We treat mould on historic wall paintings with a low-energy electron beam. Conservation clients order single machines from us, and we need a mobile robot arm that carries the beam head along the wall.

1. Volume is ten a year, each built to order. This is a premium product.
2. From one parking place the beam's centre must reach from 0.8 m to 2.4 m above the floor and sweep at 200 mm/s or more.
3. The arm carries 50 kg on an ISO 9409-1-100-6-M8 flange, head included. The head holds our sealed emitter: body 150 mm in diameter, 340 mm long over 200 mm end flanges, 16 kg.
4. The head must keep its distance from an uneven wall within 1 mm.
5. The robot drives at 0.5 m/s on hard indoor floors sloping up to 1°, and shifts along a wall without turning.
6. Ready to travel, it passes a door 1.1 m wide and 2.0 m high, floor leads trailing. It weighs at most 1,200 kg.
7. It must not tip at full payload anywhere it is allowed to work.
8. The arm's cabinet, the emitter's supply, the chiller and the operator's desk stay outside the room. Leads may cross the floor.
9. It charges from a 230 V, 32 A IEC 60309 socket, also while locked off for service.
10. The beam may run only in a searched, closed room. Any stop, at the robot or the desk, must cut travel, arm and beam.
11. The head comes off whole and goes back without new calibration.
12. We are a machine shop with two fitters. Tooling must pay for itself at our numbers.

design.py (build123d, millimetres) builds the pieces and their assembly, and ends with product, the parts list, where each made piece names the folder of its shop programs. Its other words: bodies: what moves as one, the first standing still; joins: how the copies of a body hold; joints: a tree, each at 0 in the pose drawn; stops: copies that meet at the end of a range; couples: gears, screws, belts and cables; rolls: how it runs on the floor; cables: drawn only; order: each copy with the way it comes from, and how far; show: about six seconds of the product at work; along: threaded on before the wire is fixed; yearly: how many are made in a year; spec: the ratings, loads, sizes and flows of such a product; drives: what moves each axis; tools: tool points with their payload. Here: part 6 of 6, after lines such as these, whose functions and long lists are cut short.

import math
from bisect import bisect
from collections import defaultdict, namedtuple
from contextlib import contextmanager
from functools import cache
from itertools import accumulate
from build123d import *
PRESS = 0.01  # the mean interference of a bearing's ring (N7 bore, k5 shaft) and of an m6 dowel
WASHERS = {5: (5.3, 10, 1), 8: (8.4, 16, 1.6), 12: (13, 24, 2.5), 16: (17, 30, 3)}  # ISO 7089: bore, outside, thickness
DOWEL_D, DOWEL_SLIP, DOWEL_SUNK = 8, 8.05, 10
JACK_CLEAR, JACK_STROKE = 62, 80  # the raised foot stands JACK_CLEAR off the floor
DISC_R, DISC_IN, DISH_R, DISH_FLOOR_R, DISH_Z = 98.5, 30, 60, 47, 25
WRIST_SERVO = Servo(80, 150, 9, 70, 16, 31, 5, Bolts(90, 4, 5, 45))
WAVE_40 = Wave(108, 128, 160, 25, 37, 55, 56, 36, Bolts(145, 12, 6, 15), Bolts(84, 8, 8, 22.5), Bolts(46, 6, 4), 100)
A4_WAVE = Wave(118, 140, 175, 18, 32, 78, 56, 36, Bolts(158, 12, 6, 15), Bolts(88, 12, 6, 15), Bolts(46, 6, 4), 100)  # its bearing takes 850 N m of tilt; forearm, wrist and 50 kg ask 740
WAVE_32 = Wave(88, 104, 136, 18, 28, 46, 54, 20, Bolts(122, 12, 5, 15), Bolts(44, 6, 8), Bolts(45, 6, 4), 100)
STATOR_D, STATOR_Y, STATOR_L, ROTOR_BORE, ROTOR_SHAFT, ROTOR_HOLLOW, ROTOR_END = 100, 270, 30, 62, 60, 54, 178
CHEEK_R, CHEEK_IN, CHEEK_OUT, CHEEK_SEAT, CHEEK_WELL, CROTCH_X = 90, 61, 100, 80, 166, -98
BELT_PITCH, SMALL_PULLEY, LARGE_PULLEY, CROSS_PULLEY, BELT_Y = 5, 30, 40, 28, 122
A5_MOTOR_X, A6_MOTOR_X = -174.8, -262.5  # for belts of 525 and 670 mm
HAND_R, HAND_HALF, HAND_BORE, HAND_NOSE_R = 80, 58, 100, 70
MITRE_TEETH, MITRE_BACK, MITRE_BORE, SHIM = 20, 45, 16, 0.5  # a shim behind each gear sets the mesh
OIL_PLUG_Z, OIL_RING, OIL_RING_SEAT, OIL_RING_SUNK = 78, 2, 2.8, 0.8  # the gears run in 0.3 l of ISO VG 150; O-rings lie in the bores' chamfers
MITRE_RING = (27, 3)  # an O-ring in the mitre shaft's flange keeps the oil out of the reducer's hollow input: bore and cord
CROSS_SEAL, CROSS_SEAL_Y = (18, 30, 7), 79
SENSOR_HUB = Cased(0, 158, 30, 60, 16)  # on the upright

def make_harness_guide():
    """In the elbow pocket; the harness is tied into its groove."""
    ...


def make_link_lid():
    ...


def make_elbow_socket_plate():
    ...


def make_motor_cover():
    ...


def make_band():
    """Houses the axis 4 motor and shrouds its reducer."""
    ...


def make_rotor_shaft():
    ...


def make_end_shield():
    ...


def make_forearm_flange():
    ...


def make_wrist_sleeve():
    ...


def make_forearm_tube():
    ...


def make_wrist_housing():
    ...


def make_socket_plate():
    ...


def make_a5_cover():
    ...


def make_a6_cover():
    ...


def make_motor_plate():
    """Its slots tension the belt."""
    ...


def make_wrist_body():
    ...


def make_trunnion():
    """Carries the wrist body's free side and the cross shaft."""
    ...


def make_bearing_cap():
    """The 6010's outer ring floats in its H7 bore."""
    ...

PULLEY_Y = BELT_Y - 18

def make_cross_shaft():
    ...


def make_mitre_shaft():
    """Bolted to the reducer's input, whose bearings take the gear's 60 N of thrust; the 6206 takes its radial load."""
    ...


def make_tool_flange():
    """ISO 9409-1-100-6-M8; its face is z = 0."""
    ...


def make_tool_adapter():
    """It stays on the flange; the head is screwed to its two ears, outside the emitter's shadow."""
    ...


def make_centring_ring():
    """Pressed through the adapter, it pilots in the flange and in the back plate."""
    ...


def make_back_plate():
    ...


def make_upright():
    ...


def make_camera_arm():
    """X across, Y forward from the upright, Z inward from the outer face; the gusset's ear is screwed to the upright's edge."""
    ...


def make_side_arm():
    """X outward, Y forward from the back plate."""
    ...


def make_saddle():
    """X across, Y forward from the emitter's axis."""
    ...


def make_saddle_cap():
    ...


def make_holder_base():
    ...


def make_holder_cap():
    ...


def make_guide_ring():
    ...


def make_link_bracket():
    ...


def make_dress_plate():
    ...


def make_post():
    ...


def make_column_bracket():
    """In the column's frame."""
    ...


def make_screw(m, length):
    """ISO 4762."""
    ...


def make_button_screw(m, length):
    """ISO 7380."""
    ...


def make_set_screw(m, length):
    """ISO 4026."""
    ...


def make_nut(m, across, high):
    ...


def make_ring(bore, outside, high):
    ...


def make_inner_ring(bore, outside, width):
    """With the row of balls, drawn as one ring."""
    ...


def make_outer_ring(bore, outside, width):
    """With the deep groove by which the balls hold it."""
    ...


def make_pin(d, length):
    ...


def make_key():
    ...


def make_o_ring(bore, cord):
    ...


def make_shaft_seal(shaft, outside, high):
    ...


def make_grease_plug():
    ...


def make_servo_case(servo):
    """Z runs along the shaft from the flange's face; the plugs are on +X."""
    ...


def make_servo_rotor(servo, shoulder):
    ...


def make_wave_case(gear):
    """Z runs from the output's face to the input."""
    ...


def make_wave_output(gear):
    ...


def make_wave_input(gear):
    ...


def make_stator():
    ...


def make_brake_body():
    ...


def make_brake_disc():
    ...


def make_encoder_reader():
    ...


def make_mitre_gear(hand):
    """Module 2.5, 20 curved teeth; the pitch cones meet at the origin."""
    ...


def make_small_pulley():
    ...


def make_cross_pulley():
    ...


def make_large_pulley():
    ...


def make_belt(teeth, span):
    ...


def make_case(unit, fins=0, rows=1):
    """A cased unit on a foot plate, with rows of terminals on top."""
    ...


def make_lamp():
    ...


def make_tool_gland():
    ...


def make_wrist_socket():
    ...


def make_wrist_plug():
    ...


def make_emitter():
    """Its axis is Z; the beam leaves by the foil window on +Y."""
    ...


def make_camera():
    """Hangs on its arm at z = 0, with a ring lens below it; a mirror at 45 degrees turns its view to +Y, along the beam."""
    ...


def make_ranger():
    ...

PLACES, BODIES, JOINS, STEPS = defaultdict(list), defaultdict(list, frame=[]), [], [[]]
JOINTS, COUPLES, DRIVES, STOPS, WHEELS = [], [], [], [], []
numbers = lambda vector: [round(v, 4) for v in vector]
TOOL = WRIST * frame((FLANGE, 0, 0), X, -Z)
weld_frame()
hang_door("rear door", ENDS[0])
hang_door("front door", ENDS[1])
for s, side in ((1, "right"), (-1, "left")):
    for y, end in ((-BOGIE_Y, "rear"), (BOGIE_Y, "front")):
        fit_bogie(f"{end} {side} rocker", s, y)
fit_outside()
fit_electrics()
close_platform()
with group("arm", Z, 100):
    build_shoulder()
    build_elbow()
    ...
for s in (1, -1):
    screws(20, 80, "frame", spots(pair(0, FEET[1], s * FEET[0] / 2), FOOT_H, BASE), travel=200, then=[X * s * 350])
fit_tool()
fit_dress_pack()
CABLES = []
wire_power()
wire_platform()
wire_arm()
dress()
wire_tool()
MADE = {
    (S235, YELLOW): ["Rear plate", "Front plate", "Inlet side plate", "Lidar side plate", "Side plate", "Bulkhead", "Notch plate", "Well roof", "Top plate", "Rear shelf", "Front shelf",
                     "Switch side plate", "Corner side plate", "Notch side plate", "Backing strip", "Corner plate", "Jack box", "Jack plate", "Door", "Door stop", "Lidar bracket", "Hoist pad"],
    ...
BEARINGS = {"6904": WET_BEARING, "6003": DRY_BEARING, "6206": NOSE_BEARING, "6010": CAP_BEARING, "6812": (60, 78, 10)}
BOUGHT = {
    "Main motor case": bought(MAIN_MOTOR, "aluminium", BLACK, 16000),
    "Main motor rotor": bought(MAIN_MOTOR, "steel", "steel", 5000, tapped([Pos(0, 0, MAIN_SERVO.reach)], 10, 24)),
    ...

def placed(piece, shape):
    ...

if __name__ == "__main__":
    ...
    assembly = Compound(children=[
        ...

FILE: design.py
        *placed("Harness guide", make_harness_guide()),  # Harness guide
        *placed("Motor cover", make_motor_cover()),  # Motor cover
        *placed("Link lid", make_link_lid()),  # Link lid
        *placed("Band", make_band()),  # Band
        *placed("Axis 4 reducer case", make_wave_case(A4_WAVE)),  # Axis 4 reducer case
        *placed("Axis 4 reducer output", make_wave_output(A4_WAVE)),  # Axis 4 reducer output
        *placed("Axis 4 reducer input", make_wave_input(A4_WAVE)),  # Axis 4 reducer input
        *placed("Wrist reducer case", make_wave_case(WAVE_40)),  # Wrist reducer case
        *placed("Wrist reducer output", make_wave_output(WAVE_40)),  # Wrist reducer output
        *placed("Wrist reducer input", make_wave_input(WAVE_40)),  # Wrist reducer input
        *placed("Rotor shaft", make_rotor_shaft()),  # Rotor shaft
        *placed("Axis 4 stator", make_stator()),  # Axis 4 stator
        *placed("Axis 4 rotor", make_ring(ROTOR_BORE, 74.8, STATOR_L)),  # Axis 4 rotor
        *placed("End shield", make_end_shield()),  # End shield
        *placed("Bearing 6812 inner", make_inner_ring(*BEARINGS["6812"])),  # Bearing 6812 inner
        *placed("Bearing 6812 outer", make_outer_ring(*BEARINGS["6812"])),  # Bearing 6812 outer
        *placed("Brake body", make_brake_body()),  # Brake body
        *placed("Brake disc", make_brake_disc()),  # Brake disc
        *placed("Encoder ring", make_ring(ROTOR_SHAFT + 0.04, 80, 10)),  # Encoder ring
        *placed("Encoder reader", make_encoder_reader()),  # Encoder reader
        *placed("Forearm flange", make_forearm_flange()),  # Forearm flange
        *placed("Wrist sleeve", make_wrist_sleeve()),  # Wrist sleeve
        *placed("Forearm tube", make_forearm_tube()),  # Forearm tube
        *placed("Wrist housing", make_wrist_housing()),  # Wrist housing
        *placed("Wrist body", make_wrist_body()),  # Wrist body
        *placed("Bonded seal", make_ring(8.7, 14, 1)),  # Bonded seal
        *placed("Oil plug", make_grease_plug()),  # Oil plug
        *placed("Large pulley", make_large_pulley()),  # Large pulley
        *placed("Trunnion", make_trunnion()),  # Trunnion
        *placed("Trunnion O-ring", make_o_ring(HAND_BORE, OIL_RING)),  # Trunnion O-ring
        *placed("Cross shaft seal", make_shaft_seal(*CROSS_SEAL)),  # Cross shaft seal
        *placed("Cross shaft", make_cross_shaft()),  # Cross shaft
        *placed("Bearing 6003 inner", make_inner_ring(*BEARINGS["6003"])),  # Bearing 6003 inner
        *placed("Bearing 6003 outer", make_outer_ring(*BEARINGS["6003"])),  # Bearing 6003 outer
        *placed("Bearing 6904 inner", make_inner_ring(*BEARINGS["6904"])),  # Bearing 6904 inner
        *placed("Bearing 6904 outer", make_outer_ring(*BEARINGS["6904"])),  # Bearing 6904 outer
        *placed("Key", make_key()),  # Key
        *placed("Shim", make_ring(MITRE_BORE, 22, SHIM)),  # Shim
        *placed("Mitre gear", make_mitre_gear(1)),  # Mitre gear
        *placed("Left-hand mitre gear", make_mitre_gear(-1)),  # Left-hand mitre gear
        *placed("Set screw", make_set_screw(5, 8)),  # Set screw
        *placed("Bearing cap", make_bearing_cap()),  # Bearing cap
        *placed("Bearing 6010 inner", make_inner_ring(*BEARINGS["6010"])),  # Bearing 6010 inner
        *placed("Bearing 6010 outer", make_outer_ring(*BEARINGS["6010"])),  # Bearing 6010 outer
        *placed("Small pulley", make_small_pulley()),  # Small pulley
        *placed("Cross pulley", make_cross_pulley()),  # Cross pulley
        *placed("Flange reducer case", make_wave_case(WAVE_32)),  # Flange reducer case
        *placed("Flange reducer output", make_wave_output(WAVE_32)),  # Flange reducer output
        *placed("Flange reducer input", make_wave_input(WAVE_32)),  # Flange reducer input
        *placed("Mitre shaft", make_mitre_shaft()),  # Mitre shaft
        *placed("Mitre shaft O-ring", make_o_ring(*MITRE_RING)),  # Mitre shaft O-ring
        *placed("Nose O-ring", make_o_ring(WAVE_32.case, OIL_RING)),  # Nose O-ring
        *placed("Bearing 6206 inner", make_inner_ring(*BEARINGS["6206"])),  # Bearing 6206 inner
        *placed("Bearing 6206 outer", make_outer_ring(*BEARINGS["6206"])),  # Bearing 6206 outer
        *placed("Tool flange", make_tool_flange()),  # Tool flange
        *placed("Wrist motor case", make_servo_case(WRIST_SERVO)),  # Wrist motor case
        *placed("Wrist motor rotor", make_servo_rotor(WRIST_SERVO, PULLEY_Y - CHEEK_OUT)),  # Wrist motor rotor
        *placed("Motor plate", make_motor_plate()),  # Motor plate
        *placed("A5 belt", make_belt(LARGE_PULLEY, -A5_MOTOR_X)),  # A5 belt
        *placed("A5 cover", make_a5_cover()),  # A5 cover
        *placed("A6 belt", make_belt(CROSS_PULLEY, -A6_MOTOR_X)),  # A6 belt
        *placed("A6 cover", make_a6_cover()),  # A6 cover
        *placed("Socket plate", make_socket_plate()),  # Socket plate
        *placed("Elbow socket plate", make_elbow_socket_plate()),  # Elbow socket plate
        *placed("Wrist socket", make_wrist_socket()),  # Wrist socket
        *placed("Wrist plug", make_wrist_plug()),  # Wrist plug
        *placed("Dowel", make_pin(DOWEL_D + PRESS, 20)),  # Dowel
        *placed("Long dowel", make_pin(DOWEL_D + PRESS, 30)),  # Long dowel
        *placed("Hub dowel", make_pin(DOWEL_D + PRESS, 2 * DISH_Z)),  # Hub dowel
        *placed("Tool adapter", make_tool_adapter()),  # Tool adapter
        *placed("Centring ring", make_centring_ring()),  # Centring ring
        *placed("Back plate", make_back_plate()),  # Back plate
        *placed("Tool gland", make_tool_gland()),  # Tool gland
        *placed("Gland nut", make_nut(32, 36, 5)),  # Gland nut
        *placed("Beam lamp", make_lamp()),  # Beam lamp
        *placed("Saddle", make_saddle()),  # Saddle
        *placed("Upright", make_upright()),  # Upright
        *placed("Sensor hub", make_case(SENSOR_HUB)),  # Sensor hub
        *placed("Camera arm", make_camera_arm()),  # Camera arm
        *placed("Camera", make_camera()),  # Camera
        *placed("Side arm", make_side_arm()),  # Side arm
        *placed("Distance sensor", make_ranger()),  # Distance sensor
        *placed("Emitter", make_emitter()),  # Emitter
        *placed("Saddle cap", make_saddle_cap()),  # Saddle cap
        *placed("Column bracket", make_column_bracket()),  # Column bracket
        *placed("Holder base", make_holder_base()),  # Holder base
        *placed("Holder cap", make_holder_cap()),  # Holder cap
        *placed("Link bracket", make_link_bracket()),  # Link bracket
        *placed("Post", make_post()),  # Post
        *placed("Dress plate", make_dress_plate()),  # Dress plate
        *placed("Guide ring", make_guide_ring()),  # Guide ring
        *placed("Washer M5", make_ring(*WASHERS[5])),  # Washer M5
        *placed("Washer M8", make_ring(*WASHERS[8])),  # Washer M8
        *placed("Washer M12", make_ring(*WASHERS[12])),  # Washer M12
        *placed("Washer M16", make_ring(*WASHERS[16])),  # Washer M16
        *placed("Nut M6", make_nut(6, 10, 5.2)),  # Nut M6
        *placed("Button screw M4x8", make_button_screw(4, 8)),  # Button screw M4x8
        *placed("Button screw M5x12", make_button_screw(5, 12)),  # Button screw M5x12
        *placed("Screw M3x6", make_screw(3, 6)),  # Screw M3x6
        *placed("Screw M3x16", make_screw(3, 16)),  # Screw M3x16
        *placed("Screw M4x10", make_screw(4, 10)),  # Screw M4x10
        *placed("Screw M4x12", make_screw(4, 12)),  # Screw M4x12
        *placed("Screw M4x14", make_screw(4, 14)),  # Screw M4x14
        *placed("Screw M4x16", make_screw(4, 16)),  # Screw M4x16
        *placed("Screw M4x20", make_screw(4, 20)),  # Screw M4x20
        *placed("Screw M4x25", make_screw(4, 25)),  # Screw M4x25
        *placed("Screw M5x8", make_screw(5, 8)),  # Screw M5x8
        *placed("Screw M5x12", make_screw(5, 12)),  # Screw M5x12
        *placed("Screw M5x14", make_screw(5, 14)),  # Screw M5x14
        *placed("Screw M5x16", make_screw(5, 16)),  # Screw M5x16
        *placed("Screw M5x20", make_screw(5, 20)),  # Screw M5x20
        *placed("Screw M5x75", make_screw(5, 75)),  # Screw M5x75
        *placed("Screw M6x14", make_screw(6, 14)),  # Screw M6x14
        *placed("Screw M6x20", make_screw(6, 20)),  # Screw M6x20
        *placed("Screw M6x25", make_screw(6, 25)),  # Screw M6x25
        *placed("Screw M6x30", make_screw(6, 30)),  # Screw M6x30
        *placed("Screw M6x60", make_screw(6, 60)),  # Screw M6x60
        *placed("Screw M6x110", make_screw(6, 110)),  # Screw M6x110
        *placed("Screw M8x16", make_screw(8, 16)),  # Screw M8x16
        *placed("Screw M8x20", make_screw(8, 20)),  # Screw M8x20
        *placed("Screw M8x25", make_screw(8, 25)),  # Screw M8x25
        *placed("Screw M8x30", make_screw(8, 30)),  # Screw M8x30
        *placed("Screw M8x35", make_screw(8, 35)),  # Screw M8x35
        *placed("Screw M8x40", make_screw(8, 40)),  # Screw M8x40
        *placed("Screw M8x60", make_screw(8, 60)),  # Screw M8x60
        *placed("Screw M10x20", make_screw(10, 20)),  # Screw M10x20
        *placed("Screw M10x25", make_screw(10, 25)),  # Screw M10x25
        *placed("Screw M10x30", make_screw(10, 30)),  # Screw M10x30
        *placed("Screw M10x65", make_screw(10, 65)),  # Screw M10x65
        *placed("Screw M12x20", make_screw(12, 20)),  # Screw M12x20
        *placed("Screw M12x40", make_screw(12, 40)),  # Screw M12x40
        *placed("Screw M12x45", make_screw(12, 45)),  # Screw M12x45
        *placed("Screw M12x50", make_screw(12, 50)),  # Screw M12x50
        *placed("Screw M16x45", make_screw(16, 45)),  # Screw M16x45
        *placed("Screw M16x55", make_screw(16, 55)),  # Screw M16x55
        *placed("Screw M20x80", make_screw(20, 80)),  # Screw M20x80
    ])

product = {
    "name": "Mobile mural treatment robot",
    "yearly": 10,
    "pieces": {**{piece: {"folder": piece.lower().replace(" ", "_").replace("-", "_"), "material": material, "finish": finish} for (material, finish), pieces in MADE.items() for piece in pieces}, **BOUGHT},
    "bodies": BODIES,
    "joins": JOINS,
    "joints": JOINTS,
    "couples": COUPLES,
    "stops": STOPS,
    "drives": DRIVES,

    # The 50 kg include the 26 kg head. The rollers' contact wanders 32 mm, so the tipping line lies 292 mm out, and the jacks do not widen it.
    #   Ranges and drives are the arm's own; stretched level to the side with 50 kg it would bring the centre of mass to 311 mm, and tip.
    # So its cabinet's safety monitor holds elbow and flange in WORK_ZONES: the flange within 1.5 m while the link leans 10 degrees forward at most, and 1.1 m to 45 degrees; 250 mm/s, 0.8 m/s2
    #   The centre of mass then stays within 185 mm: a factor of 1.58, or 1.05 kN m in hand. On the 1.5 degree slope at which the tilt sensor stops all, 0.88 kN m are left
    #   against 0.4 kN m for starts and stops, and tipping takes 50 J against a brake stop's 5 J. Axis 1 asks 130 N m of the 2.8 kN m that the wheels' grip holds.
    #   Folded for travel, within 5 degrees of the pose as drawn, the wheels lift at 0.4 g, and tipping takes 530 J against 95 J from a dead stop at 0.56 m/s.
    "tools": [{"on": "Tool flange-1", "at": numbers(TOOL.position), "payload_kg": 50}],
    "rolls": {"along": [0, 1, 0], "wheels": WHEELS},
    # Rails: 230 V 4 A, inlet to charger, which feeds only the battery, through a 20 A fuse of the fuse block. So it charges with the main switch off; its leads are orange, and the coupler isolates it.
    #   48 V: battery, 100 A fuse, main switch, feed block, in single cores of 25 mm2. Both sources lie ahead of the switch: locked off, it leaves every load dead, the brakes on and the enables of arm and beam open.
    #   48 V 80 A, 160 A peak: feed block to contactor to the busbars of the drive fuses. Each wheel driver (20 A, 40 A peak) has its own 25 A fuse and 2 x 4 mm2 lead, feeds two gearmotors and reads their encoders.
    #   24 V 30 A, of which 22 A are used at most: the feed block's 20 A fuse to converter to the branch fuses, for jack driver (20 A), brake board (5 A), computer, and safety relay with its sensors (3 A each).
    #   400 V: the arm's drivers stand in its cabinet. The arm socket takes the phases of axes 1 and 2 (42 A peak) on 70 A contacts, those of axis 3 (28 A) on 40 A contacts,
    #   and those of the wrist (9 A) and the six 24 V brakes on 16 A contacts; the six encoders (24 cores) have the data socket. Frame and base each have an earth wire.
    #   230 V 5 A, with earth and the beam's enable, from the emitter's supply through tether and hose to the emitter, which makes its 120 kV inside its case and lights the beam lamp.
    #   Two hoses bring its cooling water; the data lead feeds the sensor hub, and that the cameras and distance sensors.
    # Every other cable holds its own return, and a wheel's motor, brake and encoder leads are drawn as one
    # Safety relay, in from the robot: four stop buttons, the radio's remote stop, two scanners for the ends, two lidars for the flanks, tilt sensor, two jack sensors, the main switch's auxiliary contacts,
    #   reset button, beam key, the contactor's mirror contact, the brake board's feedback, the drivers' ready line and the computer's request to travel.
    #   In from outside the room, by the interlock lead (18 cores): the desk's stop button, reset and beam key, the door's interlock, and "arm folded" from the cabinet's safety monitor.
    #   Out: the contactor, the wheel drivers' safe torque off, the jack driver, the two brake relays, and two two-channel pairs in the stop lead: one to the stop input of the arm's cabinet,
    #   the other to the contactors of the emitter's supply. So each stop, at the robot, the desk, the door or by radio, cuts wheels, jacks, arm and beam.
    #   Only the desk's reset restarts, with the door shut and after 10 s of warning. The robot's reset button releases nothing: after the door has been open it confirms, with all dead, that the room was searched.
    #   The beam needs both keys; the robot's is the fitter's lock.
    #   The brake board's two force-guided relays, in series, lift the wheels' brakes (0.75 A a pair, through the drivers' leads), and the wheels get torque, only while travel is asked, the drivers are ready,
    #   the arm is folded and both jacks are up. Each release needs the feedback closed first, so a welded contact stops all; the arm may unfold only while it is closed. With the brakes on the lamps are red.
    # The corner sensors and the second radio go to the computer, which leads the drivers by CAN and the arm's cabinet by Ethernet.
    "cables": CABLES,
    "order": STEPS[0],
    "show": [
        {"move": {"roll": 400}, "seconds": 1.2},
        {"move": {"A2": 60, "A3": -60, "right jack": JACK_CLEAR, "left jack": JACK_CLEAR}, "seconds": 1.2},
        {"move": {"A1": -25, "A5": -25}, "seconds": 0.8},
        {"move": {"A1": 25, "A5": 25}, "seconds": 1.2},
        {"move": {"A1": 0, "A2": 70, "A3": -95, "A4": -90, "A5": 25, "A6": 90}, "seconds": 1.2},
        {"move": {"A2": 60, "A3": -60, "A4": -180, "A5": 0, "A6": 180}, "seconds": 1},
    ],
    "spec": {"grams": 1050000, "mates": [["Tool flange-1", "PCD 100"]], "loads": [{"on": "Tool flange-1", "newtons": 490, "way": [0, 0, -1]}]},
}
